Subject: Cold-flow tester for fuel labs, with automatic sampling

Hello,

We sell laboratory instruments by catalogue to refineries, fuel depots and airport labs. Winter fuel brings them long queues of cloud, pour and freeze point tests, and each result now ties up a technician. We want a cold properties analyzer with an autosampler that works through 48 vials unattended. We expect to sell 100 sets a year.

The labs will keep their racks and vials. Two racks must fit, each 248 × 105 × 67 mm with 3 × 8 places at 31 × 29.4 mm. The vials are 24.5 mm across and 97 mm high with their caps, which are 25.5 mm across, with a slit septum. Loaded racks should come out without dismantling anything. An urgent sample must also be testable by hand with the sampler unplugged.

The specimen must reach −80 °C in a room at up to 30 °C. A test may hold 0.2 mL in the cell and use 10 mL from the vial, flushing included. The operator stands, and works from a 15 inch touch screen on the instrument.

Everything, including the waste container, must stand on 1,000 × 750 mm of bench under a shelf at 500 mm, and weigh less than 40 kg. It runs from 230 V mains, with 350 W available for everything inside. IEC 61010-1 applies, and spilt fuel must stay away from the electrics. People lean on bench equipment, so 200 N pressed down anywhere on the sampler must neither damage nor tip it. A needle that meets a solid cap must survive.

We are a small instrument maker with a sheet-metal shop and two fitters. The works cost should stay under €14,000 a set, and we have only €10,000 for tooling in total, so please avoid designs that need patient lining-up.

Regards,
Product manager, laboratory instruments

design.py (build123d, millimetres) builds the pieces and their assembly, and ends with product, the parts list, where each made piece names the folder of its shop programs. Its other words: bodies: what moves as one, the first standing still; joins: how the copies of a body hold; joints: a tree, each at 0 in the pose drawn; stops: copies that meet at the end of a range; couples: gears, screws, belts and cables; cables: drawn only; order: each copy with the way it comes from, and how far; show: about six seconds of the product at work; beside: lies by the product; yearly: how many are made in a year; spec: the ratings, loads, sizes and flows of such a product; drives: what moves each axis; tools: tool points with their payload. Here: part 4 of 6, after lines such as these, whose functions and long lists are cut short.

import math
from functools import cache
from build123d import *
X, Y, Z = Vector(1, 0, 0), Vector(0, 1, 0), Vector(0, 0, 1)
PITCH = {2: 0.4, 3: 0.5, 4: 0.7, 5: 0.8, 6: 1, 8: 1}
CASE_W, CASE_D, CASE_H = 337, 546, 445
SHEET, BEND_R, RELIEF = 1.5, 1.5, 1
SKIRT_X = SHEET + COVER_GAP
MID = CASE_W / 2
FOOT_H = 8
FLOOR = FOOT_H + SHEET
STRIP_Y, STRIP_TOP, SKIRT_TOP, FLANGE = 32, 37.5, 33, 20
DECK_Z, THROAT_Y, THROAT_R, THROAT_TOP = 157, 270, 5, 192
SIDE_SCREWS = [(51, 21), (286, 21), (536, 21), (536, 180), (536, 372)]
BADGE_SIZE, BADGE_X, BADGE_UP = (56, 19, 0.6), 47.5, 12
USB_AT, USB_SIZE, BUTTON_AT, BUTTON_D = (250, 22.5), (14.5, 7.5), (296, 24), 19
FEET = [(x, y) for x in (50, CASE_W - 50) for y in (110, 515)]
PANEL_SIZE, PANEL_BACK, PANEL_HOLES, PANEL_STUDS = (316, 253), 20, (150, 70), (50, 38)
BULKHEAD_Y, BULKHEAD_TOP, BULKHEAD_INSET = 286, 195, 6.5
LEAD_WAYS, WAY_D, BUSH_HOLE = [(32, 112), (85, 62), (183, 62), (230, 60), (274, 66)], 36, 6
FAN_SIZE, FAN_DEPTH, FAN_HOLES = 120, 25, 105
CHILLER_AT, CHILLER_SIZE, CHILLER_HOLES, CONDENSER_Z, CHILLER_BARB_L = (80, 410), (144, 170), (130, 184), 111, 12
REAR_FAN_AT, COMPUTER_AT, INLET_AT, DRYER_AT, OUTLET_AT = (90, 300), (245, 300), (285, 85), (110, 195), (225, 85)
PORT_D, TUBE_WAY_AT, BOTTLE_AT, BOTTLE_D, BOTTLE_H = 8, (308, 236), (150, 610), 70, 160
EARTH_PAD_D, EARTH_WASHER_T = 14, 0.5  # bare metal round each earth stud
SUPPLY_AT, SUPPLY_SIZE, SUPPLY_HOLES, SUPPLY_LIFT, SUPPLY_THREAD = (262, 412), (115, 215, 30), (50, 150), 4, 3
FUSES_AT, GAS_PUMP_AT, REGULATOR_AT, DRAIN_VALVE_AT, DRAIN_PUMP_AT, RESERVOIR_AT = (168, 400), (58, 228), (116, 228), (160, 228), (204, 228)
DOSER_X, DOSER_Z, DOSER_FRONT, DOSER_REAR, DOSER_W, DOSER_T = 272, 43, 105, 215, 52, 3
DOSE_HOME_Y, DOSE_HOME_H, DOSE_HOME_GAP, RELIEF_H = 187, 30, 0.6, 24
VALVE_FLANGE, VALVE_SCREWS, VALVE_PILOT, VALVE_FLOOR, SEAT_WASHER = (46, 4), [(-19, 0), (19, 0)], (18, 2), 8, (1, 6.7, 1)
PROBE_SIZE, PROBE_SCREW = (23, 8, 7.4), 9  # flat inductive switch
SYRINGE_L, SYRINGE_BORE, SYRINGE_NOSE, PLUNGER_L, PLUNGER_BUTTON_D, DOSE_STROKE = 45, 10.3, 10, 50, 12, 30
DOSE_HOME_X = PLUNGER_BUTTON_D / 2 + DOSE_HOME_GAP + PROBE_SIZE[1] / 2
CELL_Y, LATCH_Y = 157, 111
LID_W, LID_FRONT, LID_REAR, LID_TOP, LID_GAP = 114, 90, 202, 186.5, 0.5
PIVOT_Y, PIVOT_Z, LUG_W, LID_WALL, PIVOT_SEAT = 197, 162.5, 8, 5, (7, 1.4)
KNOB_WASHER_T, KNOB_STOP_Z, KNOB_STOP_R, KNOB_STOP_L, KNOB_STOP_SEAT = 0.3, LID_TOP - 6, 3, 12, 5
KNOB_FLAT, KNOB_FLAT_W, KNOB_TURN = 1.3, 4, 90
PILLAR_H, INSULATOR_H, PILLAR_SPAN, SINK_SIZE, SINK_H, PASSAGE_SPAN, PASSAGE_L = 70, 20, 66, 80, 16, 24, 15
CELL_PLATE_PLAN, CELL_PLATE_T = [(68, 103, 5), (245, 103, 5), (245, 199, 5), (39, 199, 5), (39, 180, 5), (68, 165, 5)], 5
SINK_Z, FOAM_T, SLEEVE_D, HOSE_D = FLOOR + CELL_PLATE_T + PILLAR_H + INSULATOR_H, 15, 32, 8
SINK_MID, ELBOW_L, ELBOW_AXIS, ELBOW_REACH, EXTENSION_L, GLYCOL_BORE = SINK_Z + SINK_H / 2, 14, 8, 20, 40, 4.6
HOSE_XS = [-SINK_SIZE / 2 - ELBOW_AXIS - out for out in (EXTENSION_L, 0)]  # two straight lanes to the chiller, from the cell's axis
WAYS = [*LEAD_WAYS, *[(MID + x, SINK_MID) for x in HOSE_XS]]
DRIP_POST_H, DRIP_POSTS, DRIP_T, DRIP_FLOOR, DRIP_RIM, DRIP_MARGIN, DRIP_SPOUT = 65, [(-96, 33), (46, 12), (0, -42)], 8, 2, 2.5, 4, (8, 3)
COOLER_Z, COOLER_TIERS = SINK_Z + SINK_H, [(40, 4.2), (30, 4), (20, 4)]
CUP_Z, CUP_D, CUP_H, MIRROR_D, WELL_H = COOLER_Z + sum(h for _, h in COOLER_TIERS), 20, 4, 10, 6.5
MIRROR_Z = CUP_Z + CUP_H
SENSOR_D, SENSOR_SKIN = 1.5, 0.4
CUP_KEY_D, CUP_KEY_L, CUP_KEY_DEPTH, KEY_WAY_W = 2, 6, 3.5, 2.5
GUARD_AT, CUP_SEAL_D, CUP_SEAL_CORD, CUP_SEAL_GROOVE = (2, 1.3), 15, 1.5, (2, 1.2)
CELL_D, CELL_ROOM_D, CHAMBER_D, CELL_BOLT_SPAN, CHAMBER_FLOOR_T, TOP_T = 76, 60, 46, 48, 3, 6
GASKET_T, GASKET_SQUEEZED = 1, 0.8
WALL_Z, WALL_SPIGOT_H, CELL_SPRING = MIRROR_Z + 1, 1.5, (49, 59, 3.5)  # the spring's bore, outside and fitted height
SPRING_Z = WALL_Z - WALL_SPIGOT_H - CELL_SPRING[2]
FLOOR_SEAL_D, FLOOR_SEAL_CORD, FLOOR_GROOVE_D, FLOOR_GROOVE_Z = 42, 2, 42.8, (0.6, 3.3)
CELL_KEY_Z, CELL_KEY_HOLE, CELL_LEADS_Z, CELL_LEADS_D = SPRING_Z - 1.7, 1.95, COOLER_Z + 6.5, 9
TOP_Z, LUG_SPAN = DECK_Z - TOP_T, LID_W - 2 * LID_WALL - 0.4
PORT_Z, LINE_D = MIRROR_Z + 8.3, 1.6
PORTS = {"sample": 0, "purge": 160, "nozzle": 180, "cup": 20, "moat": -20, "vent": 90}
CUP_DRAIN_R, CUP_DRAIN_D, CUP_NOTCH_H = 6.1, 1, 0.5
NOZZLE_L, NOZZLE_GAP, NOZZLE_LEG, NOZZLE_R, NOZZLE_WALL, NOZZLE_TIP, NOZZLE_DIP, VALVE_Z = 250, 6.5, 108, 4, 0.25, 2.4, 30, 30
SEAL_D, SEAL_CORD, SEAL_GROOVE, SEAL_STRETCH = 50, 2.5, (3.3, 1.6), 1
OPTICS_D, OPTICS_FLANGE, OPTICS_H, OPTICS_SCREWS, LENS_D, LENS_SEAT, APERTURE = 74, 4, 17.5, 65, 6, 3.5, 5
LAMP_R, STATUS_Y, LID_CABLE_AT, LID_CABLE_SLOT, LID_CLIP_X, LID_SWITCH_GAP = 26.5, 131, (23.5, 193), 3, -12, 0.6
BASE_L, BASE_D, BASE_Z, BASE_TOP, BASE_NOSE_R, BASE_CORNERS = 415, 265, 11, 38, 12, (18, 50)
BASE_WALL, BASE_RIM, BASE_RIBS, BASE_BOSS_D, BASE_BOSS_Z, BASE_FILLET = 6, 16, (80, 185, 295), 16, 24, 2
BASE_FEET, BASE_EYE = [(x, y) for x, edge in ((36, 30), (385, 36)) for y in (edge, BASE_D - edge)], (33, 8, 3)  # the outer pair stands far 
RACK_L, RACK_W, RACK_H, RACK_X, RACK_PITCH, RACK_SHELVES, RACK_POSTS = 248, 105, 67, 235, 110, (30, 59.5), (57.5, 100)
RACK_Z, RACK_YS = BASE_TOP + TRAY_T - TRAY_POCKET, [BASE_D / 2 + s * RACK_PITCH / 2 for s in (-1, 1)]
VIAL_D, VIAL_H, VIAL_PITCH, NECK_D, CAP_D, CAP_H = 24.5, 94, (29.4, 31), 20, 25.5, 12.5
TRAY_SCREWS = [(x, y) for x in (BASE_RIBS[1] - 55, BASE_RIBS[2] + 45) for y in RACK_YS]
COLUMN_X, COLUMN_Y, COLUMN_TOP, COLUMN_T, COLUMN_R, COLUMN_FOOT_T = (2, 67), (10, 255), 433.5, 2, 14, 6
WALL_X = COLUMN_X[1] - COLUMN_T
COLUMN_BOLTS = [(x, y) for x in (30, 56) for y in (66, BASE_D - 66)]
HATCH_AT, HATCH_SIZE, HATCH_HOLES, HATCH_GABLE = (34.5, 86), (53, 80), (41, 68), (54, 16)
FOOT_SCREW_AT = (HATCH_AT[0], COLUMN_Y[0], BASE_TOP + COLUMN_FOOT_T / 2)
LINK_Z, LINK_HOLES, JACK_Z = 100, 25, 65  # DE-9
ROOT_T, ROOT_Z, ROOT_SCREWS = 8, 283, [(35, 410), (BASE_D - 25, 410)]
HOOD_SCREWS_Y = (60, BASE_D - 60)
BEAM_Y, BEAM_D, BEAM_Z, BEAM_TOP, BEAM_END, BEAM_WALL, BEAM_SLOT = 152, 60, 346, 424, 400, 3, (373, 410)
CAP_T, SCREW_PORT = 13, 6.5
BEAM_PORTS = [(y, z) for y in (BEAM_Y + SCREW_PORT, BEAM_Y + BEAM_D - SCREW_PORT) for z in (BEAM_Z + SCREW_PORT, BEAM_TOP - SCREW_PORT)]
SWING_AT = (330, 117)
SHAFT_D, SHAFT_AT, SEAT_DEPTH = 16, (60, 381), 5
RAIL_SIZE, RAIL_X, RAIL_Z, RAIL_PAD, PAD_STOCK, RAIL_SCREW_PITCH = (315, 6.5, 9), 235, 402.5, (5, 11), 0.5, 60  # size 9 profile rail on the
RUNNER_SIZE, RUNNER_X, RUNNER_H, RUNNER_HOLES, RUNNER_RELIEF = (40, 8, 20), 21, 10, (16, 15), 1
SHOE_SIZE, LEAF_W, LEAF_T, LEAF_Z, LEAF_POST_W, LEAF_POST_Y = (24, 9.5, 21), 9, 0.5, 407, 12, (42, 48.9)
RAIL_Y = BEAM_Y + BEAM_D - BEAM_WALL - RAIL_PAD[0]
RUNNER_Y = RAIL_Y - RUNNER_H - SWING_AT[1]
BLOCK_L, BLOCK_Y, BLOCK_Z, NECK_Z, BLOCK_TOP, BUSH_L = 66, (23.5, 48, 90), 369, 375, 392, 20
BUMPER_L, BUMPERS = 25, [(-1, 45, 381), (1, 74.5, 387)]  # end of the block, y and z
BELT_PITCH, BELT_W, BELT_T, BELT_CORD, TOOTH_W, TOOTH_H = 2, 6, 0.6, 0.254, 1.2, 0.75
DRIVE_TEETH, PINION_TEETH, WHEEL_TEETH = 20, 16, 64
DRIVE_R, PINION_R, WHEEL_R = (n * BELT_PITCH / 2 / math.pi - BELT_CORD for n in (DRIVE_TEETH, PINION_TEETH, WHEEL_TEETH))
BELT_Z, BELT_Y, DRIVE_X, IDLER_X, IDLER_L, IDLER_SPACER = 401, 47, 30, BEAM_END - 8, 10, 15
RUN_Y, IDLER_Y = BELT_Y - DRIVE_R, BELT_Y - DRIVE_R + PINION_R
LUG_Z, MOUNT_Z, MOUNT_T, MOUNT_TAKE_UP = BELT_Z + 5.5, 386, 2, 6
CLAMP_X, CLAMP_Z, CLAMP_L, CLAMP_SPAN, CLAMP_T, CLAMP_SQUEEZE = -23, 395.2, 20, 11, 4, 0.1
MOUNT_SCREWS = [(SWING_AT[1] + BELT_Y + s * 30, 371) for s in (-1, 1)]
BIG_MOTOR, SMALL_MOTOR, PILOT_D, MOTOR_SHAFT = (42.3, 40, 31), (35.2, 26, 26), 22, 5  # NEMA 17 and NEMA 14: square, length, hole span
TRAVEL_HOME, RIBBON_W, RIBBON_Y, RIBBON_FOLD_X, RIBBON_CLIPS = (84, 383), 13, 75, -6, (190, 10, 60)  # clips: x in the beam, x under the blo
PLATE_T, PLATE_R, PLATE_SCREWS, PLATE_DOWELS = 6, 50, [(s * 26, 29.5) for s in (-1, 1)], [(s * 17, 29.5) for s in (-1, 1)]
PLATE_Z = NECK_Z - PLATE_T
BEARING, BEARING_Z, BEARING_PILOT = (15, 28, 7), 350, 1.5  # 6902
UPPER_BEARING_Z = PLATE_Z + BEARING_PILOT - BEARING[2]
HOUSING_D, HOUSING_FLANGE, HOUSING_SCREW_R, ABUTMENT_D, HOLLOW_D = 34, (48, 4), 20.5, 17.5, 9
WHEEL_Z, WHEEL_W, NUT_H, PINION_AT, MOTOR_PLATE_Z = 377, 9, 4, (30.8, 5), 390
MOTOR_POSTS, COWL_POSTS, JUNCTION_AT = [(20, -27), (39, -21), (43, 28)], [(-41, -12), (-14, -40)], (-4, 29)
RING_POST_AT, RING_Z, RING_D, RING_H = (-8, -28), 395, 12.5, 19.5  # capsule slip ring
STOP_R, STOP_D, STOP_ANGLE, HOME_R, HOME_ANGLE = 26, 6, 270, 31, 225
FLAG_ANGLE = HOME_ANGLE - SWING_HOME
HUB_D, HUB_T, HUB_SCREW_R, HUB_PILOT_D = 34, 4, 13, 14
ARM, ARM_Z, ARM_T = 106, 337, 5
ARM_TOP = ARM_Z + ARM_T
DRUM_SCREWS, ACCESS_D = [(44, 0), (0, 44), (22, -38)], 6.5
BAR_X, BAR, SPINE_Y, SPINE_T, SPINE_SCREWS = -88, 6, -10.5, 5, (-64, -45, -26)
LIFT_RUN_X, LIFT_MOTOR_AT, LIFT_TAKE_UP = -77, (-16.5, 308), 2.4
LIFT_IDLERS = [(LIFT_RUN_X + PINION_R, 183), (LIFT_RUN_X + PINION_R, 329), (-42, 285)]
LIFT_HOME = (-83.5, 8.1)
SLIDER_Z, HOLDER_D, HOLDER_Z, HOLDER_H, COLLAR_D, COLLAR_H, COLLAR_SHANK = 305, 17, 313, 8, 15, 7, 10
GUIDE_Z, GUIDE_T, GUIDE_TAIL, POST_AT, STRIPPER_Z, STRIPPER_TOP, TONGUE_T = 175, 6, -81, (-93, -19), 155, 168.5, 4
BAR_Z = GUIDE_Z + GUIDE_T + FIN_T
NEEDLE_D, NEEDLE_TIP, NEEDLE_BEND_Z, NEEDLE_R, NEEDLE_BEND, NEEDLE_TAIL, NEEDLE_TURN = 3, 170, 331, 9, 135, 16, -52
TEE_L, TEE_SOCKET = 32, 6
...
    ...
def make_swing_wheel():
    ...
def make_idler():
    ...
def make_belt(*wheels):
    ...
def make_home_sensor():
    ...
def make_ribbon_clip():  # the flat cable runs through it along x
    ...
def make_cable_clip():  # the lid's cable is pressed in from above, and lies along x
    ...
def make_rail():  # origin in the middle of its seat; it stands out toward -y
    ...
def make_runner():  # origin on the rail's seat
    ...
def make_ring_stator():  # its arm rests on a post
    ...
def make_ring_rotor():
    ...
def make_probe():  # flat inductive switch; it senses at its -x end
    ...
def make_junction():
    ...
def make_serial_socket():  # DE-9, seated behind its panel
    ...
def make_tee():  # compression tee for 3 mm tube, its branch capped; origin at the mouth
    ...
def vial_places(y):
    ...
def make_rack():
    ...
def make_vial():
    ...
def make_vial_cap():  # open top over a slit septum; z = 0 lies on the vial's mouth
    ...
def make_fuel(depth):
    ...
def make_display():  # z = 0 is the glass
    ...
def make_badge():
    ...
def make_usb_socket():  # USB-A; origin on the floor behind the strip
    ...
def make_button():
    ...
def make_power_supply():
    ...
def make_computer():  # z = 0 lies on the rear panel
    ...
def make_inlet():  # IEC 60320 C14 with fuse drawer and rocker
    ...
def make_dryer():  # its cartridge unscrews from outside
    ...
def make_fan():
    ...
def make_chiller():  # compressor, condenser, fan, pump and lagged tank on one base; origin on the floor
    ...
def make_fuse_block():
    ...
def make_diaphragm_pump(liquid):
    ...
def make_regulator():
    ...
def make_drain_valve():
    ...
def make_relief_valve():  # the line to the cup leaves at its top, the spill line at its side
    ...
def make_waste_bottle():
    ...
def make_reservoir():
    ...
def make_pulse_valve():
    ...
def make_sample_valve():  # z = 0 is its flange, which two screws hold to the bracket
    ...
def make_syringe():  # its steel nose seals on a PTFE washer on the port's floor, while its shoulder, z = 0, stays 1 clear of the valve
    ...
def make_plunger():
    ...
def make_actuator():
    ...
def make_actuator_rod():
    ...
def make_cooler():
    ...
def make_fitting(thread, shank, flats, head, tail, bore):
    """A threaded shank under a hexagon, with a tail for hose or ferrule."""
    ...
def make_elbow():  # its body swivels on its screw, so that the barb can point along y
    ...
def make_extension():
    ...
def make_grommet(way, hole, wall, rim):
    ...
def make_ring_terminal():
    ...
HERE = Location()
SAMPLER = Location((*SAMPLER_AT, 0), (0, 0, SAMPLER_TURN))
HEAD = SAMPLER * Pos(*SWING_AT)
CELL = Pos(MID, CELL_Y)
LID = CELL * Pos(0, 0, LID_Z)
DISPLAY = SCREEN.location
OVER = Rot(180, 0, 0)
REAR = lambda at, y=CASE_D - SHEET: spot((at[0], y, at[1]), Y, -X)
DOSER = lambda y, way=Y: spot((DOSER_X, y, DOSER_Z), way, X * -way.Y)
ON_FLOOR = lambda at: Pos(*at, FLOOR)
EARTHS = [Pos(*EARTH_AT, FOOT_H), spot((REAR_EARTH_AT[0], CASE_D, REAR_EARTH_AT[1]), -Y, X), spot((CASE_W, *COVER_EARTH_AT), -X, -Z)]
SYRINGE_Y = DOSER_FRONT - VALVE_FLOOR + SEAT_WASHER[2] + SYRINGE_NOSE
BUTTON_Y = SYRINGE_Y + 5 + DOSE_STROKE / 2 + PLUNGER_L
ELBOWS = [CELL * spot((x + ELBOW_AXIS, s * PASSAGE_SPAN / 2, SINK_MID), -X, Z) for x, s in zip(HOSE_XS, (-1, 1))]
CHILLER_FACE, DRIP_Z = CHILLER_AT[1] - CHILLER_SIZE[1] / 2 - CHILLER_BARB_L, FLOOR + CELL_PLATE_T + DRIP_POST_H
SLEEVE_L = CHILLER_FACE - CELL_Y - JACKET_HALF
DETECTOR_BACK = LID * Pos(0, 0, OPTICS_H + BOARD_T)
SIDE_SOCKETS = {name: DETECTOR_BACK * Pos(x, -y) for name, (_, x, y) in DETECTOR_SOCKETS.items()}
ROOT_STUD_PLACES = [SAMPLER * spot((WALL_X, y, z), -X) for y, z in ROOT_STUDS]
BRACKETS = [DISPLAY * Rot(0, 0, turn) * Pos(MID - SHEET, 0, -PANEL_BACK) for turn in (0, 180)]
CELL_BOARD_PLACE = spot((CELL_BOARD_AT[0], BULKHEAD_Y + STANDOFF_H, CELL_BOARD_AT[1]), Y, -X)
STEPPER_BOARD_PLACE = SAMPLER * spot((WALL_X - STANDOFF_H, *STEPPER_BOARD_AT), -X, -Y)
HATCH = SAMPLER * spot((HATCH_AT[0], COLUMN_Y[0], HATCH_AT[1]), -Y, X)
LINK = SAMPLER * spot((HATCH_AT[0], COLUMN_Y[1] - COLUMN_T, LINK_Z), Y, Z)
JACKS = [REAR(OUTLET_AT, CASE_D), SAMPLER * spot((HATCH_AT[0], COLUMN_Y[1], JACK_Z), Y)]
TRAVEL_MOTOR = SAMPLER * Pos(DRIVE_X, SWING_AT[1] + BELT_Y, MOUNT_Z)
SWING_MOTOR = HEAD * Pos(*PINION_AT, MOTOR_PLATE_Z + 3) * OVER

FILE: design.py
LIFT_MOTOR = HEAD * spot((LIFT_MOTOR_AT[0], SPINE_Y, LIFT_MOTOR_AT[1]), Y, X)
DRIVE_PULLEY = TRAVEL_MOTOR * Pos(0, 0, BELT_Z - MOUNT_Z)
PINIONS = [SWING_MOTOR * Pos(0, 0, MOTOR_PLATE_Z + 3 - WHEEL_Z - WHEEL_W / 2) * OVER, LIFT_MOTOR * Pos(0, 0, -SPINE_Y) * OVER]
IDLERS = [SAMPLER * Pos(*IDLER_AT, BELT_Z) * OVER, *[HEAD * spot((x, 0, z), Y) for x, z in LIFT_IDLERS]]
IDLER_FOOT = -5.5
HOME_WAY, FLAG_WAY = polar(1, HOME_ANGLE), polar(1, FLAG_ANGLE)
# Homing: the needle rises, the carriage runs out to the free end, where the arm is clear at any angle, and then the arm seeks its flag
SENSORS = [SAMPLER * spot((BEAM_END, SWING_AT[1] + TRAVEL_HOME[0], TRAVEL_HOME[1]), -X, -Z), HEAD * spot(HOME_WAY * HOME_R + Z * PLATE_Z, -Z, HOME_WAY), HEAD * spot((*LIFT_HOME, ARM_Z), -Z, X)]
FLAGS = [HEAD * spot((BLOCK_L / 2, *TRAVEL_HOME), X, -Z), HEAD * spot(FLAG_WAY * HOME_R + Z * ARM_TOP, Z, FLAG_WAY)]
# Both probes look along -x: one at the latch pin when it is turned home, one at the rim of the plunger's button over the last 6 mm of the draw
PROBES = [Pos(MID + LID_SWITCH_X, LATCH_Y, TOP_Z - PROBE_SIZE[2]), Pos(DOSER_X + DOSE_HOME_X, DOSE_HOME_Y, FLOOR + DOSE_HOME_H)]
RELIEF_VALVE = Pos(DOSER_X - 8, DOSER_FRONT - 15, DOSER_Z + 15)
PORT_PLACES = {name: CELL * spot(polar(CELL_D / 2, a) + Z * PORT_Z, polar(1, a), polar(1, a + 90)) for name, a in PORTS.items()}
KNOB = Pos(MID, LATCH_Y, LID_TOP) * Rot(0, 0, 90 + KNOB_TURN / 2)
CLAMP = HEAD * spot((CLAMP_X, RUN_Y - CLAMP_T, CLAMP_Z), Y, -X)
RIBBON_CLIP_PLACES = [SAMPLER * Pos(RIBBON_CLIPS[0], SWING_AT[1] + RIBBON_Y, BEAM_Z + BEAM_WALL), HEAD * spot((RIBBON_CLIPS[1], RIBBON_Y, BLOCK_Z), -Z, X),
                      HEAD * spot((RIBBON_FOLD_X, RIBBON_CLIPS[2], BLOCK_TOP), Z, Y)]
NEEDLE = HEAD * Pos(-ARM, 0, NEEDLE_TIP) * Rot(0, 0, NEEDLE_TURN)
TEE = NEEDLE * spot((NEEDLE_END.X, 0, NEEDLE_END.Y), (NEEDLE_WAY.X, 0, NEEDLE_WAY.Y), (-NEEDLE_WAY.Y, 0, NEEDLE_WAY.X)) * Pos(0, 0, -TEE_SOCKET)
GUIDE_L = BEAM_END - WALL_X + 2 * SEAT_DEPTH - 0.2
FRONT_PLACES = vial_places(RACK_YS[0])
VIALS = [SAMPLER * Pos(*p, RACK_Z + 3) for p in [*FRONT_PLACES[::3], *FRONT_PLACES[1:13:3]]]
LOW_FUEL, HIGH_FUEL = [0, 1, 2, 3, 4, 7, 8, 9, 10, 11], [5, 6]
SOCKETS = [((series, poles), board, board * Pos(x, y, BOARD_T)) for board, table in ((CELL_BOARD_PLACE, CELL_SOCKETS), (STEPPER_BOARD_PLACE, STEPPER_SOCKETS)) for series, poles, x, y in table.values()]


def spots(frame, points, way=Z):
    return [frame * spot(p, way) for p in points]


def on_sides(points, inset, outward=1):
    return [spot((x, y, z), X * s * outward) for x, s in ((inset, -1), (CASE_W - inset, 1)) for y, z in points]


def on_rear(points, y, way=Y):
    return spots(HERE, [(x, y, z) for x, z in points], way)


# Standard parts by their use: name, standard, places
FIXINGS = {
    "Case foot": ("FOOT 20x8", spots(HERE, level(FEET, FOOT_H))),
    "Side screw": ("ISO7045 M4x6", on_sides(SIDE_SCREWS, 0)),

    "Skirt nut": ("CLINCH M4", on_sides(SIDE_SCREWS[:2], SKIRT_X + SHEET, -1)),
    "Rear nut": ("CLINCH M4", on_sides(SIDE_SCREWS[2:], SKIRT_X + SHEET, -1)),
    "Floor stud": ("STUD M4x12", spots(HERE, [(*at, FOOT_H) for _, _, at in FLOOR_STUDS])),
    "Floor screw": ("ISO7380 M4x8", spots(HERE, level(FLOOR_SCREWS, FOOT_H), -Z)),  # 2.5 of it enters the supply, which takes 3
    "Cell plate screw": ("ISO10642 M4x12", spots(HERE, level(CELL_PLATE_SCREWS, FLOOR), -Z)),
    "Earth stud": ("STUD M4x12", EARTHS[:2]),
    "Rear screw": ("ISO7045 M4x8", on_rear(REAR_UNIT_SCREWS, CASE_D)),
    "Rear fan screw": ("ISO7045 M4x35", on_rear(square(FAN_HOLES, about=REAR_FAN_AT), CASE_D)),
    "Display screw": ("ISO7045 M4x8", spots(DISPLAY, level(square(2 * PANEL_HOLES[0], 2 * PANEL_HOLES[1]), -PANEL_BACK - SHEET), -Z)),
    "Board standoff": ("STANDOFF M3x8", on_rear(square(*CELL_HOLES, CELL_BOARD_AT), BULKHEAD_Y)),
    "Cell board screw": ("ISO7045 M3x6", spots(CELL_BOARD_PLACE, level(square(*CELL_HOLES), BOARD_T))),
    "Actuator screw": ("ISO4762 M3x6", spots(DOSER(DOSER_REAR, -Y), level(square(BIG_MOTOR[2]), DOSER_T))),
    "Valve screw": ("ISO4762 M3x8", spots(DOSER(DOSER_FRONT), level(VALVE_SCREWS, -VALVE_FLANGE[1]), -Z)),
    "Probe standoff": (f"STANDOFF M3x{DOSE_HOME_H}", [PROBES[1] * Pos(PROBE_SCREW, 0, -DOSE_HOME_H)]),
    "Probe screw": ("ISO4762 M3x12", [PROBES[0] * Pos(PROBE_SCREW, 0, 0) * OVER, PROBES[1] * Pos(PROBE_SCREW, 0, PROBE_SIZE[2])]),
    "Cup key": (f"ISO2338 {CUP_KEY_D}x{CUP_KEY_L}", [CELL * spot((0, 0.1 - CUP_D / 2 + CUP_KEY_DEPTH - CUP_KEY_L, CUP_Z + CUP_H / 2), Y)]),
    "Cell key": (f"ISO2338 2x{CELL_KEY_L}", [CELL * spot((0, -CELL_D / 2, CELL_KEY_Z), Y)]),
    "Cell bolt": ("ISO10642 M4x45", spots(CELL, level(CELL_BOLTS, DECK_Z))),
    "Optics screw": ("ISO10642 M3x10", spots(LID, [(s * OPTICS_SCREWS / 2, 0, 0) for s in (-1, 1)], -Z)),
    "Detector screw": ("ISO4762 M2x6", spots(LID, [(s * DETECTOR_HOLES / 2, 0, OPTICS_H + BOARD_T) for s in (-1, 1)])),
    "Latch pin": (f"ISO2338 {LATCH_PIN_D}x{LATCH_PIN_L}", [spot((MID, LATCH_Y - LATCH_PIN_L / 2, TOP_Z - LATCH_PIN_D / 2), Y)]),
    "Stop screw": (f"ISO4026 M3x{KNOB_STOP_L}", [spot((MID, KNOB_STOP_Y, KNOB_STOP_Z), -Y)]),
    "Column bolt": ("ISO4762 M6x20", spots(SAMPLER, level(COLUMN_BOLTS, BASE_BOSS_Z + 2), -Z)),
    "Foot screw": ("ISO7045 M3x6", [SAMPLER * spot(FOOT_SCREW_AT, -Y)]),
    "Tray screw": ("ISO10642 M4x10", spots(SAMPLER, level(TRAY_SCREWS, RACK_Z))),
    "Root screw": ("ISO7045 M4x10", spots(SAMPLER, [(COLUMN_X[1], y, z) for y, z in ROOT_SCREWS], X)),
    "Beam screw": ("ISO4762 M4x20", spots(SAMPLER, [(WALL_X - ROOT_T, y, z) for y, z in BEAM_PORTS], -X)),
    "End cap screw": ("ISO4762 M4x20", spots(SAMPLER, [(BEAM_END + CAP_T - 4.5, y, z) for y, z in BEAM_PORTS], X)),
    "Mount screw": ("ISO4762 M4x8", spots(SAMPLER, [(WALL_X - ROOT_T - MOUNT_T, y, z) for y, z in MOUNT_SCREWS], -X)),
    "Travel motor screw": ("ISO4762 M3x6", spots(TRAVEL_MOTOR, level(square(BIG_MOTOR[2]), MOUNT_T))),
    "Hood screw": ("ISO7380 M3x6", [*spots(SAMPLER, [(COLUMN_X[0], y, z) for y, z in HOOD_FOOT_SCREWS], -X), *spots(SAMPLER, [(WALL_X - ROOT_T / 2 - 1, y, COLUMN_TOP) for y in HOOD_SCREWS_Y])]),
    "Hatch nut": ("CLINCH M3", spots(HATCH, level(square(*HATCH_HOLES), -COLUMN_T), -Z)),
    "Hatch screw": ("ISO7045 M3x6", spots(HATCH, level(square(*HATCH_HOLES), SHEET))),
    "Stepper board screw": ("ISO7045 M3x6", spots(STEPPER_BOARD_PLACE, level(square(*STEPPER_HOLES), BOARD_T))),
    "Sensor screw": ("ISO4762 M2x6", [p * Pos(HOME_SCREW, 0, 2.5) for p in SENSORS]),
    "Flag screw": ("ISO4762 M2x6", [p * Pos(FLAG_SCREW, 0, FLAG_T) for p in FLAGS]),
    "Pulley screw": ("ISO4026 M3x4", [p * spot((MOTOR_SHAFT / 2 - 0.5 + 4, 0, -7.5), X) for p in (DRIVE_PULLEY, *PINIONS)]),
    "Idler pin": ("ISO4762 M3x30", [IDLERS[0] * Pos(0, 0, IDLER_FOOT + IDLER_L + IDLER_SPACER)]),
    "Rail screw": ("ISO7380 M3x14", spots(SAMPLER, [(x, BEAM_Y + BEAM_D, z) for x, z in RAIL_SCREWS], Y)),
    "Runner screw": ("ISO7380 M3x12", spots(HEAD, [(x, SHOE_Y[0], z) for x, z in RUNNER_SCREWS], -Y)),
    "Leaf screw": ("ISO7380 M3x6", spots(HEAD, level(LEAF_SCREWS, LEAF_Z + LEAF_T))),
    "Clamp screw": ("ISO4762 M3x10", spots(CLAMP, level(pair((CLAMP_SPAN / 2, 0)), 0), -Z)),
    "Plate screw": ("ISO4762 M4x20", spots(HEAD, level(PLATE_SCREWS, BLOCK_TOP - 4))),
    "Plate dowel": ("ISO2338 3x12", spots(HEAD, level(PLATE_DOWELS, PLATE_Z))),
    "Housing screw": ("ISO4762 M3x10", spots(HEAD, level(HOUSING_SCREWS, PLATE_Z - HOUSING_FLANGE[1]), -Z)),
    "Swing motor screw": ("ISO7380 M3x6", spots(SWING_MOTOR, level(square(SMALL_MOTOR[2]), 3))),
    "Motor plate screw": ("ISO4762 M3x8", spots(HEAD, level(MOTOR_POSTS, MOTOR_PLATE_Z + 3))),
    "Cover screw": ("ISO10642 M3x10", spots(HEAD, level(COWL_POSTS, BEAM_TOP))),
    "Junction screw": ("ISO7380 M3x12", [HEAD * Pos(*JUNCTION_AT, BLOCK_TOP + 8)]),
    "Ring screw": ("ISO7380 M3x6", [HEAD * Pos(*RING_POST_AT, RING_Z + 1.5)]),
    "Fixed stop": ("ISO8734 6x24", [HEAD * spot(polar(STOP_R, STOP_ANGLE) + Z * NECK_Z, -Z)]),
    "Arm stop": ("ISO8734 6x18", [HEAD * Pos(STOP_R, 0, ARM_Z)]),
    "Wheel screw": ("ISO4026 M3x10", [HEAD * spot((0, FLAT_Y + 10, WHEEL_Z + WHEEL_W / 2), Y)]),
    "Hub screw": ("ISO7380 M3x8", spots(HEAD, level(HUB_SCREWS, ARM_TOP + HUB_T))),
    "Spine screw": ("ISO7380 M3x10", spots(HEAD, level([*[(x, SPINE_MID) for x in SPINE_SCREWS], (BAR_X, 0)], ARM_TOP))),
    "Lift motor screw": ("ISO7380 M3x8", spots(LIFT_MOTOR, level(square(SMALL_MOTOR[2]), SPINE_T))),
    "Idler screw": ("ISO7380 M3x14", [p * Pos(0, 0, IDLER_FOOT + IDLER_L) for p in IDLERS[1:]]),
    "Guide screw": ("ISO7380 M3x12", spots(HEAD, level(GUIDE_SCREWS, GUIDE_Z), -Z)),
    "Drum screw": ("TAPPING 2.9x13", spots(HEAD, level(DRUM_SCREWS, ARM_TOP))),
    "Stripper post": ("ROD M4x35", [HEAD * Pos(*POST_AT, STRIPPER_Z + 35)]),
    "Needle screw": ("ISO4026 M3x6", [HEAD * spot((-ARM, NEEDLE_D / 2 + 6, HOLDER_MID), Y)]),
}
M4_NUT = NUTS["ISO4032 M4"][2]
STUD_PLACES = [tuple((DISPLAY * Pos(0, s * PANEL_STUDS[0], -PANEL_STUDS[1])).position)[1:] for s in (-1, 1)]
STUDS = on_sides(STUD_PLACES, SHEET, -1)
NUT_PLACES = {
    "Floor nut": ("ISO4032 M4", spots(HERE, [(*at, FLOOR + t) for _, t, at in FLOOR_STUDS])),
    "Earth nut": ("ISO4032 M4", [p * Pos(0, 0, SHEET + EARTH_WASHER_T + 0.8) for p in EARTHS]),
    "Fan nut": ("ISO10511 M4", on_rear(square(FAN_HOLES, about=REAR_FAN_AT), CASE_D - SHEET - FAN_DEPTH, -Y)),
    "Display nut": ("ISO4032 M4", [p * Pos(0, 0, SHEET) for p in STUDS]),
    "Root nut": ("ISO4032 M4", [p * Pos(0, 0, ROOT_T) for p in ROOT_STUD_PLACES]),
    "Post nut": ("ISO4032 M4", [HEAD * Pos(*POST_AT, GUIDE_Z + GUIDE_T), *[HEAD * Pos(*POST_AT, z) * OVER for z in (GUIDE_Z, STRIPPER_TOP + M4_NUT)]]),
    "Port nut": ("ISO4035 M8x1", [p * Pos(0, 0, -t) * OVER for p, t in zip(JACKS, (SHEET, COLUMN_T))]),
}


def fixings(name):
    standard, places = {**FIXINGS, **NUT_PLACES}[name]
    return [place * (make_nut(standard) if standard in NUTS else make_standard(standard)) for place in places]


def sockets(name):
    return [place * make_socket(*kind) for kind, _, place in SOCKETS if SOCKET_NAMES[kind] == name]


if __name__ == "__main__":
    assembly = Compound(children=[
        HERE * make_chassis(),  # Chassis-1
        HERE * make_left_side(),  # Left side-1
        Pos(CASE_W - SHEET, 0, 0) * make_right_side(),  # Right side-1
        HERE * make_nose(),  # Nose-1
        HERE * make_bezel(),  # Bezel-1
        HERE * make_rear_panel(),  # Rear panel-1
        HERE * make_bulkhead(),  # Bulkhead-1
        DISPLAY * make_display(),  # Display-1
        *[p * make_display_bracket() for p in BRACKETS],  # Display bracket
        *[p * make_standard("STUD M4x8") for p in [*STUDS, EARTHS[2] * Pos(0, 0, SHEET)]],  # Weld stud
        NOSE_FACE.location * Pos(BADGE_X - MID, BADGE_UP) * make_badge(),  # Badge-1
        ON_FLOOR((USB_AT[0], STRIP_Y + SHEET)) * make_usb_socket(),  # USB socket-1
        spot((BUTTON_AT[0], STRIP_Y, BUTTON_AT[1]), -Y) * make_button(),  # Power button-1
        spot((BUTTON_AT[0], STRIP_Y + SHEET, BUTTON_AT[1]), Y, X) * make_nut("panel nut M19x1"),  # Button nut-1
        *[ON_FLOOR(at) * make_sleeve(4.3, 8, SUPPLY_LIFT) for at in square(*SUPPLY_HOLES, SUPPLY_AT)],  # Supply spacer
        Pos(*SUPPLY_AT, FLOOR + SUPPLY_LIFT) * make_power_supply(),  # Power supply-1
        *[p * Pos(0, 0, SHEET + EARTH_WASHER_T) * make_ring_terminal() for p in EARTHS],  # Ring terminal
        *[p * Pos(0, 0, SHEET) * make_sleeve(4.3, 8, EARTH_WASHER_T) for p in EARTHS],  # Toothed washer
        *[p * make_grommet(SLEEVE_D, WAY_D, SHEET, 2) for p in [*on_rear(WAYS, BULKHEAD_Y), Pos(*TUBE_WAY_AT, FOOT_H)]],  # Grommet
        Pos(MID + LID_CABLE_AT[0], LID_CABLE_AT[1], TOP_Z) * make_grommet(LID_CABLE_SLOT, BUSH_HOLE, TOP_T, 1),  # Lid grommet-1
        HEAD * Pos(*HOME_LEAD_AT, PLATE_Z) * make_sleeve(4, BUSH_HOLE - 0.1, PLATE_T),  # Cable bush-1
        HEAD * Pos(0, 0, ARM_Z - 1) * make_sleeve(HOLLOW_D - 1.4, HOLLOW_D - 0.1, 57),  # Shaft liner-1
        REAR(COMPUTER_AT) * make_computer(),  # Computer-1
        REAR(INLET_AT) * make_inlet(),  # Mains inlet-1
        REAR(DRYER_AT) * make_dryer(),  # Dryer-1
        REAR(REAR_FAN_AT) * OVER * make_fan(),  # Fan-1
        ON_FLOOR(CHILLER_AT) * make_chiller(),  # Chiller-1
        ON_FLOOR(FUSES_AT) * make_fuse_block(),  # Fuse block-1
        ON_FLOOR(GAS_PUMP_AT) * make_diaphragm_pump(False),  # Gas pump-1
        ON_FLOOR(REGULATOR_AT) * make_regulator(),  # Regulator-1
        ON_FLOOR(DRAIN_VALVE_AT) * make_drain_valve(),  # Drain valve-1
        ON_FLOOR(DRAIN_PUMP_AT) * make_diaphragm_pump(True),  # Drain pump-1
        ON_FLOOR(RESERVOIR_AT) * make_reservoir(),  # Gas reservoir-1
        Pos(*BOTTLE_AT) * make_waste_bottle(),  # Waste bottle-1
        Pos(0, 0, FLOOR) * make_cell_plate(),  # Cell plate-1
        Pos(*PULSE_VALVE_AT, FLOOR + CELL_PLATE_T) * make_pulse_valve(),  # Pulse valve-1
        ON_FLOOR((DOSER_X, DOSER_FRONT)) * make_doser_bracket(),  # Doser bracket-1
        DOSER(DOSER_FRONT) * make_sample_valve(),  # Sample valve-1
        RELIEF_VALVE * make_relief_valve(),  # Relief valve-1
        DOSER(DOSER_FRONT - VALVE_FLOOR) * make_sleeve(*SEAT_WASHER),  # Seat washer-1
        DOSER(SYRINGE_Y) * make_syringe(),  # Syringe-1
        DOSER(BUTTON_Y - PLUNGER_L) * make_plunger(),  # Plunger-1
        DOSER(DOSER_REAR, -Y) * make_actuator(),  # Dosing actuator-1
        DOSER(BUTTON_Y, -Y) * make_actuator_rod(),  # Dosing rod-1
        PROBES[0] * make_probe(),  # Lid switch-1
        PROBES[1] * make_probe(),  # Dose switch-1
        *[p * make_revolved((0, -13), (3.25, -13), (3.25, -8), (4, -8), (4, 0), (5, 0), (5, 2), (2.8, 2), (2.8, -7), (0, -7)) for p in JACKS],  # Power jack
        CELL_BOARD_PLACE * make_cell_board(),  # Cell board-1
        *sockets("Two-pole socket"),  # Two-pole socket
        *sockets("Three-pole socket"),  # Three-pole socket
        *sockets("Four-pole socket"),  # Four-pole socket
        *sockets("Lid socket"),  # Lid socket
        *sockets("Carriage socket"),  # Carriage socket
        *sockets("Signal socket"),  # Signal socket
        *sockets("Link socket"),  # Link socket
        *sockets("Thermometer socket"),  # Thermometer socket
        *sockets("Pressure socket"),  # Pressure socket
        *sockets("Cooler socket"),  # Cooler socket
        *sockets("Thermostat socket"),  # Thermostat socket
        *sockets("Supply socket"),  # Supply socket
        *[Pos(x, y, SINK_Z - INSULATOR_H) * OVER * make_pillar(4, PILLAR_H) for x, y in PILLARS],  # Cell pillar
        *[Pos(x, y, SINK_Z) * OVER * make_pillar(4, INSULATOR_H) for x, y in PILLARS],  # Insulating spacer
        *[CELL * Pos(x, y, DRIP_Z) * OVER * make_pillar(4, DRIP_POST_H) for x, y in DRIP_POSTS],  # Drip post
        CELL * Pos(0, 0, DRIP_Z) * make_drip_tray(),  # Drip tray-1
        CELL * Pos(0, 0, SINK_Z) * make_heat_sink(),  # Heat sink-1
        ELBOWS[0] * Pos(0, 0, -EXTENSION_L) * make_extension(),  # Port extension-1
        *[p * make_elbow() for p in ELBOWS],  # Hose barb
        *[CELL * spot((x, JACKET_HALF, SINK_MID), Y) * make_sleeve(HOSE_D, SLEEVE_D, SLEEVE_L) for x in HOSE_XS],  # Hose sleeve
        CELL * Pos(0, 0, SINK_Z) * make_sink_cover(),  # Sink cover-1
        CELL * spot((SINK_SIZE / 2, 0, SINK_MID), X, Y) * make_fitting(4, 6, 14, THERMOSTAT_END - SINK_SIZE / 2, 0, 0),  # Thermostat-1
        CELL * Pos(0, 0, SINK_Z) * make_sink_jacket(),  # Sink jacket-1
        CELL * Pos(0, 0, COOLER_Z) * make_sink_collar(),  # Sink collar-1
        CELL * Pos(0, 0, COOLER_Z) * make_cooler(),  # Peltier stack-1
        CELL * Pos(0, 0, CUP_Z) * make_cup(),  # Cup-1
        CELL * spot((0, -1.5, CUP_Z + CUP_SENSOR_Z), Y) * make_sleeve(0, SENSOR_D - 0.05, 10),  # Thermometer-1
        CELL * spot((GUARD_AT[0], -1.5, CUP_Z + GUARD_AT[1]), Y) * make_sleeve(0, SENSOR_D - 0.05, 10),  # Guard sensor-1
        CELL * Pos(0, 0, MIRROR_Z + CUP_SEAL_GROOVE[1] / 2) * make_seal(CUP_SEAL_D, CUP_SEAL_CORD),  # Cup seal-1
        CELL * Pos(0, 0, COOLER_Z) * make_cell_base(),  # Cell base-1
        CELL * Pos(0, 0, MIRROR_Z) * make_chamber_floor(),  # Chamber floor-1
        CELL * Pos(0, 0, MIRROR_Z + sum(FLOOR_GROOVE_Z) / 2) * make_seal(FLOOR_SEAL_D, FLOOR_SEAL_CORD),  # Floor seal-1
        CELL * Pos(0, 0, SPRING_Z) * make_sleeve(*CELL_SPRING),  # Cell spring-1
        CELL * Pos(0, 0, TOP_Z - (GASKET_T + GASKET_SQUEEZED) / 2) * make_chamber_gasket(),  # Chamber gasket-1
        CELL * Pos(0, 0, WALL_Z) * make_chamber_wall(),  # Chamber wall-1
        *[PORT_PLACES[name] * make_fitting(5, 10, 7, 6, 0, LINE_D + 0.05) for name in ("sample", "purge", "nozzle")],  # Port fitting
        PORT_PLACES["cup"] * make_fitting(5, 10, 7, 6, 8, CUP_DRAIN_D + 0.05),  # Reducing union-1
        PORT_PLACES["moat"] * make_fitting(5, 10, 7, 6, 8, LINE_D),  # Drain union-1
        PORT_PLACES["vent"] * make_fitting(5, 10, 8, 12, 0, 2.5),  # Vent fitting-1
        CELL * Rot(0, 0, PORTS["moat"]) * Pos(0, 0, PORT_Z) * make_moat_drain(),  # Moat drain-1
        CELL * Pos(0, 0, TOP_Z) * make_chamber_top(),  # Chamber top-1
        CELL * Pos(-NOZZLE_GAP, 0, PORT_Z) * make_nozzle(),  # Nozzle-1
        CELL * Pos(0, 0, (DECK_Z - SEAL_GROOVE[1] + LID_Z) / 2) * make_seal(SEAL_D, SEAL_CORD),  # Lid seal-1
        LID * make_lid(),  # Lid-1
        LID * make_optics_block(),  # Optics block-1
        LID * Pos(0, 0, LENS_SEAT) * make_revolved((0, 0), (LENS_D / 2, 0), (LENS_D / 2, 1.4), (1.05, 2.5, 3.5), (0, 2.5)),  # Lens-1
        LID * spot(LAMP_AT - LAMP_WAY, LAMP_WAY) * make_lamp(),  # Lamp-1
        Pos(MID, STATUS_Y, LID_TOP - 4.5) * make_lamp(),  # Status light-1
        DETECTOR_BACK * OVER * make_detector_board(),  # Detector board-1

        SIDE_SOCKETS["lid"] * make_side_socket(DETECTOR_SOCKETS["lid"][0]),  # Detector socket-1
        SIDE_SOCKETS["status"] * make_side_socket(DETECTOR_SOCKETS["status"][0]),  # Status socket-1
        DETECTOR_BACK * Pos(LID_CLIP_X, -DETECTOR_SOCKETS["lid"][2]) * make_cable_clip(),  # Cable clip-1
        *[spot((MID + s * LUG_SPAN / 2, PIVOT_Y, PIVOT_Z), X * s) * make_revolved((0, -5), (1.5, -5), (1.5, 0), (2, 0), (2, 4), (3.3, 4), (3.3, 5.2), (1.2, 5.2), (1.2, 3.6), (0, 3.6)) for s in (-1, 1)],  # Pivot screw
        KNOB * make_knob(),  # Knob-1
        KNOB * make_sleeve(8.4, 16, KNOB_WASHER_T),  # Knob washer-1
        Pos(MID, LATCH_Y, LID_Z - 0.12 - CLIP_T) * make_clip(),  # Knob clip-1
        SAMPLER * make_base(),  # Base-1
        SAMPLER * spot((BASE_EYE[0], BASE_EYE[2], BASE_MIDDLE), -Y) * make_base_plug(),  # Base plug-1
        *[SAMPLER * Pos(x, y, BASE_Z) * make_revolved((0, -BASE_Z), (7.5, -BASE_Z, 1.5), (8.5, 0), (2, 0), (2, 8), (0, 8)) for x, y in BASE_FEET],  # Sampler foot
        SAMPLER * Pos(0, 0, BASE_TOP) * make_tray(),  # Tray-1
        *[SAMPLER * Pos(RACK_X, y, RACK_Z) * rack for rack in [make_rack()] for y in RACK_YS],  # Rack
        *[p * make_vial() for p in VIALS],  # Vial
        *[p * Pos(0, 0, VIAL_H) * make_vial_cap() for p in VIALS],  # Vial cap
        *[VIALS[k] * make_fuel(22) for k in LOW_FUEL],  # Small sample
        *[VIALS[k] * make_fuel(42) for k in HIGH_FUEL],  # Large sample
        SAMPLER * make_column(),  # Column-1
        SAMPLER * make_column_foot(),  # Column foot-1
        SAMPLER * make_column_hood(),  # Column hood-1
        HATCH * make_hatch(),  # Hatch-1
        LINK * make_serial_socket(),  # Serial socket-1
        *[LINK * Pos(s * LINK_HOLES / 2, 0, COLUMN_T) * make_fitting(3, 6, 4.8, 4.8, 0, 0) for s in (-1, 1)],  # Jack post
        *[STEPPER_BOARD_PLACE * Pos(x, y, -STANDOFF_H) * make_sleeve(3, 6, STANDOFF_H) for x, y in square(*STEPPER_HOLES)],  # Weld standoff
        STEPPER_BOARD_PLACE * make_stepper_board(),  # Stepper board-1
        *[p * make_revolved((0, 0), (2.75, 0), (2.75, 0.8), (2, 0.8), (2, ROOT_STUD_L - 0.4), (1.6, ROOT_STUD_L), (0, ROOT_STUD_L)) for p in ROOT_STUD_PLACES],  # Root stud
        SAMPLER * make_root_plate(),  # Root plate-1
        SAMPLER * make_beam(),  # Beam-1
        SAMPLER * make_end_cap(),  # End cap-1
        SAMPLER * spot((WALL_X - SEAT_DEPTH + 0.1, *SHAFT_SEAT), X) * make_sleeve(0, SHAFT_D - 0.02, GUIDE_L),  # Guide shaft-1
        SAMPLER * Pos(RAIL_X, RAIL_Y, RAIL_Z) * make_rail(),  # Rail-1
        HEAD * Pos(RUNNER_X, RUNNER_Y + RUNNER_H, RAIL_Z) * make_runner(),  # Runner-1
        HEAD * make_runner_shoe(),  # Runner shoe-1
        HEAD * make_runner_leaf(),  # Runner leaf-1
        *[HEAD * spot((s * BLOCK_L / 2, y, z), X * s) * make_fitting(4, 6, 7, BUMPER_L - 3, 3, 0) for s, y, z in BUMPERS],  # Bumper
        TRAVEL_MOTOR * make_motor_mount(),  # Motor mount-1
        TRAVEL_MOTOR * make_stator(*BIG_MOTOR),  # Travel stator-1
        TRAVEL_MOTOR * make_rotor(*BIG_MOTOR[:2], 24),  # Travel rotor-1
        DRIVE_PULLEY * make_pulley(DRIVE_TEETH, DRIVE_R, 16),  # Drive pulley-1
        SAMPLER * Pos(0, SWING_AT[1], BELT_Z) * make_belt((DRIVE_X, BELT_Y, DRIVE_R), (IDLER_X, IDLER_Y, PINION_R)),  # Travel belt-1
        *[p * Pos(0, 0, IDLER_FOOT) * make_sleeve(3.05, 5, IDLER_L) for p in IDLERS],  # Idler core
        *[p * make_idler() for p in IDLERS],  # Idler
        IDLERS[0] * Pos(0, 0, IDLER_FOOT + IDLER_L) * make_sleeve(3.1, 5, IDLER_SPACER),  # Idler spacer-1
        *[p * make_home_sensor() for p in SENSORS],  # Home sensor
        *[p * make_home_flag() for p in FLAGS],  # Home flag
        *[p * make_ribbon_clip() for p in RIBBON_CLIP_PLACES],  # Ribbon clip
        HEAD * make_carriage_block(),  # Carriage block-1
        *[HEAD * spot((x, *SHAFT_AT), X) * make_sleeve(SHAFT_D + 0.04, SHAFT_D + 2.04, BUSH_L) for x in (-BLOCK_L / 2, BLOCK_L / 2 - BUSH_L)],  # Shaft bush
        CLAMP * make_belt_clamp(),  # Belt clamp-1
        HEAD * make_carriage_plate(),  # Carriage plate-1
        HEAD * make_swing_housing(),  # Swing housing-1
        *[HEAD * Pos(0, 0, z) * make_sleeve(21.53, BEARING[1], BEARING[2]) for z in (BEARING_Z, UPPER_BEARING_Z)],  # Outer ring
        *[HEAD * Pos(0, 0, z) * make_sleeve(BEARING[0], 21.47, BEARING[2]) for z in (BEARING_Z, UPPER_BEARING_Z)],  # Inner ring
        HEAD * Pos(0, 0, BEARING_Z + BEARING[2]) * make_bearing_spacer(),  # Bearing spacer-1
        HEAD * Pos(0, 0, BEARING_Z + BEARING[2]) * make_inner_spacer(),  # Inner spacer-1
        HEAD * Pos(0, 0, MOTOR_PLATE_Z) * make_motor_plate(),  # Motor plate-1
        *[HEAD * Pos(x, y, NECK_Z) * make_pillar(3, MOTOR_PLATE_Z - NECK_Z) for x, y in MOTOR_POSTS],  # Motor post
        *[HEAD * Pos(x, y, NECK_Z) * make_pillar(3, BEAM_TOP - 4 - NECK_Z) for x, y in COWL_POSTS],  # Cover post
        *[p * make_stator(*SMALL_MOTOR) for p in (SWING_MOTOR, LIFT_MOTOR)],  # Small stator
        *[p * make_rotor(*SMALL_MOTOR[:2], 22) for p in (SWING_MOTOR, LIFT_MOTOR)],  # Small rotor
        *[p * make_pulley(PINION_TEETH, PINION_R, 13) for p in PINIONS],  # Small pulley
        HEAD * Pos(0, 0, WHEEL_Z + WHEEL_W / 2) * make_belt((0, 0, WHEEL_R), (*PINION_AT, PINION_R)),  # Swing belt-1
        HEAD * Pos(*JUNCTION_AT, BLOCK_TOP) * make_junction(),  # Junction-1
        HEAD * Pos(*RING_POST_AT, NECK_Z) * make_pillar(3, RING_Z - NECK_Z),  # Ring post-1
        HEAD * Pos(0, 0, RING_Z) * make_ring_stator(),  # Slip ring stator-1
        HEAD * Pos(0, 0, RING_Z) * make_ring_rotor(),  # Slip ring rotor-1
        HEAD * make_carriage_cover(),  # Carriage cover-1
        HEAD * make_swing_shaft(),  # Swing shaft-1
        HEAD * Pos(0, 0, UPPER_BEARING_Z + BEARING[2]) * make_swing_collar(),  # Swing collar-1
        HEAD * Pos(0, 0, WHEEL_Z + WHEEL_W / 2) * make_swing_wheel(),  # Swing pulley-1
        HEAD * Pos(0, 0, WHEEL_Z + WHEEL_W) * make_nut("lock nut M15x1"),  # Lock nut-1
        HEAD * make_arm_plate(),  # Arm plate-1
        HEAD * make_spine(),  # Spine-1
        HEAD * Pos(BAR_X, 0, BAR_Z) * make_guide_bar(),  # Guide bar-1
        HEAD * Plane.XZ.location * make_belt((*LIFT_IDLERS[0], PINION_R), (*LIFT_IDLERS[2], -PINION_R - BELT_T), (*LIFT_MOTOR_AT, PINION_R), (*LIFT_IDLERS[1], PINION_R)),  # Lift belt-1
        HEAD * make_fin(),  # Fin-1
        HEAD * make_drum(),  # Drum-1
        HEAD * Pos(*HOOK_AT) * make_tube_hook(),  # Tube hook-1
        HEAD * make_needle_guide(),  # Needle guide-1
        HEAD * make_stripper(),  # Stripper-1
        HEAD * make_slider(),  # Slider-1
        HEAD * Pos(-ARM, 0, HOLDER_Z) * make_needle_collar(),  # Needle collar-1
        NEEDLE * make_needle(),  # Needle-1
        TEE * make_tee(),  # Tee-1
        *fixings("Case foot"),  # Case foot
        *fixings("Side screw"),  # Side screw
        *fixings("Skirt nut"),  # Skirt nut
        *fixings("Rear nut"),  # Rear nut
        *fixings("Floor stud"),  # Floor stud
        *fixings("Floor screw"),  # Floor screw
        *fixings("Cell plate screw"),  # Cell plate screw
        *fixings("Earth stud"),  # Earth stud
        *fixings("Rear screw"),  # Rear screw
        *fixings("Rear fan screw"),  # Rear fan screw
        *fixings("Display screw"),  # Display screw
        *fixings("Board standoff"),  # Board standoff
        *fixings("Cell board screw"),  # Cell board screw
        *fixings("Actuator screw"),  # Actuator screw
        *fixings("Valve screw"),  # Valve screw
        *fixings("Probe standoff"),  # Probe standoff
        *fixings("Probe screw"),  # Probe screw
        *fixings("Cup key"),  # Cup key
        *fixings("Cell key"),  # Cell key
        *fixings("Cell bolt"),  # Cell bolt
        *fixings("Optics screw"),  # Optics screw
        *fixings("Detector screw"),  # Detector screw
        *fixings("Latch pin"),  # Latch pin
        *fixings("Stop screw"),  # Stop screw
        *fixings("Column bolt"),  # Column bolt
        *fixings("Foot screw"),  # Foot screw
        *fixings("Tray screw"),  # Tray screw
        *fixings("Root screw"),  # Root screw
        *fixings("Beam screw"),  # Beam screw
        *fixings("End cap screw"),  # End cap screw
        *fixings("Mount screw"),  # Mount screw
        *fixings("Travel motor screw"),  # Travel motor screw
        *fixings("Hood screw"),  # Hood screw
        *fixings("Hatch nut"),  # Hatch nut
        *fixings("Hatch screw"),  # Hatch screw
        *fixings("Stepper board screw"),  # Stepper board screw
        *fixings("Sensor screw"),  # Sensor screw
        *fixings("Flag screw"),  # Flag screw
        *fixings("Pulley screw"),  # Pulley screw
        *fixings("Idler pin"),  # Idler pin
        *fixings("Rail screw"),  # Rail screw
        *fixings("Runner screw"),  # Runner screw
        *fixings("Leaf screw"),  # Leaf screw
        *fixings("Clamp screw"),  # Clamp screw
        *fixings("Plate screw"),  # Plate screw
        *fixings("Plate dowel"),  # Plate dowel
        *fixings("Housing screw"),  # Housing screw
        *fixings("Swing motor screw"),  # Swing motor screw
        *fixings("Motor plate screw"),  # Motor plate screw
        *fixings("Cover screw"),  # Cover screw
        *fixings("Junction screw"),  # Junction screw
        *fixings("Ring screw"),  # Ring screw
        *fixings("Fixed stop"),  # Fixed stop
        *fixings("Arm stop"),  # Arm stop
        *fixings("Wheel screw"),  # Wheel screw
        *fixings("Hub screw"),  # Hub screw
        *fixings("Spine screw"),  # Spine screw
        *fixings("Lift motor screw"),  # Lift motor screw
        *fixings("Idler screw"),  # Idler screw
        *fixings("Guide screw"),  # Guide screw
        *fixings("Drum screw"),  # Drum screw
        *fixings("Stripper post"),  # Stripper post
        *fixings("Needle screw"),  # Needle screw
        *fixings("Floor nut"),  # Floor nut
        *fixings("Earth nut"),  # Earth nut
        *fixings("Fan nut"),  # Fan nut
        *fixings("Display nut"),  # Display nut
        *fixings("Root nut"),  # Root nut
        *fixings("Post nut"),  # Post nut
        *fixings("Port nut"),  # Port nut
    ])


# ================================================================ The product
def made(name, material, finish, **more):
    return {name: {"folder": name.lower().replace(" ", "_"), "material": material, "finish": finish, **more}}


def bought(name, what, finish=None, grams=None, *threads, **more):
    return {name: {"bought": what, **{k: v for k, v in (("finish", finish), ("grams", grams), ("threads", list(threads))) if v}, **more}}


def thread(d, start, way, length, male=False, pitch=None):
    return {"male": male, "d": d, "pitch": pitch or PITCH[d], "from": list(Vector(start)), "to": list(Vector(start) + way * length)}


def tapped(d, points, way, length):
    return [thread(d, p, way, length) for p in points]


def copies(name, *numbers):
    return [f"{name}-{k}" for k in numbers or range(1, len({**FIXINGS, **NUT_PLACES}[name][1]) + 1)]


def one(*names):
    return [f"{name}-1" for name in names]


def point(frame, at=(0, 0, 0)):
    return [round(v, 3) for v in (frame * Pos(Vector(at))).position]


def heading(frame, way=Z):
    return [round(v, 6) for v in (frame * Pos(Vector(way))).position - frame.position]


CASE_PAINT, SAMPLER_PAINT, STEEL, SHEET_STEEL, ALUMINIUM = "#c3c3b9 paint", "#dcddd4 paint", "stainless steel", "steel DC01", "aluminium 6061-T6"
BIG_STEPPER, SMALL_STEPPER = "stepper motor NEMA 17, 1.8 deg, 0.45 N m, 1.5 A", "stepper motor NEMA 14, 1.8 deg, 0.14 N m, 0.8 A"
ACTUATOR, SYRINGE, IDLER = "captive linear stepper actuator NEMA 17, 32 mm, 150 N, 0.7 A", "glass syringe 2.5 mL with a stainless nose M8x1 and a PTFE-tipped steel plunger", "GT2 idler 16, ball bearing, bore 3"
RAIL, SLIP_RING = "miniature profile rail size 9, 315 long, with a preloaded long runner", "capsule slip ring 12.5 mm, 12 circuits of 2 A"
SAMPLE = "screw-neck vial 30 mL with its fuel sample"
pillar_threads = lambda d, length: (thread(d, (0, 0, 0), -Z, 2 * d - 1, True), thread(d, (0, 0, length), -Z, 3 * d))
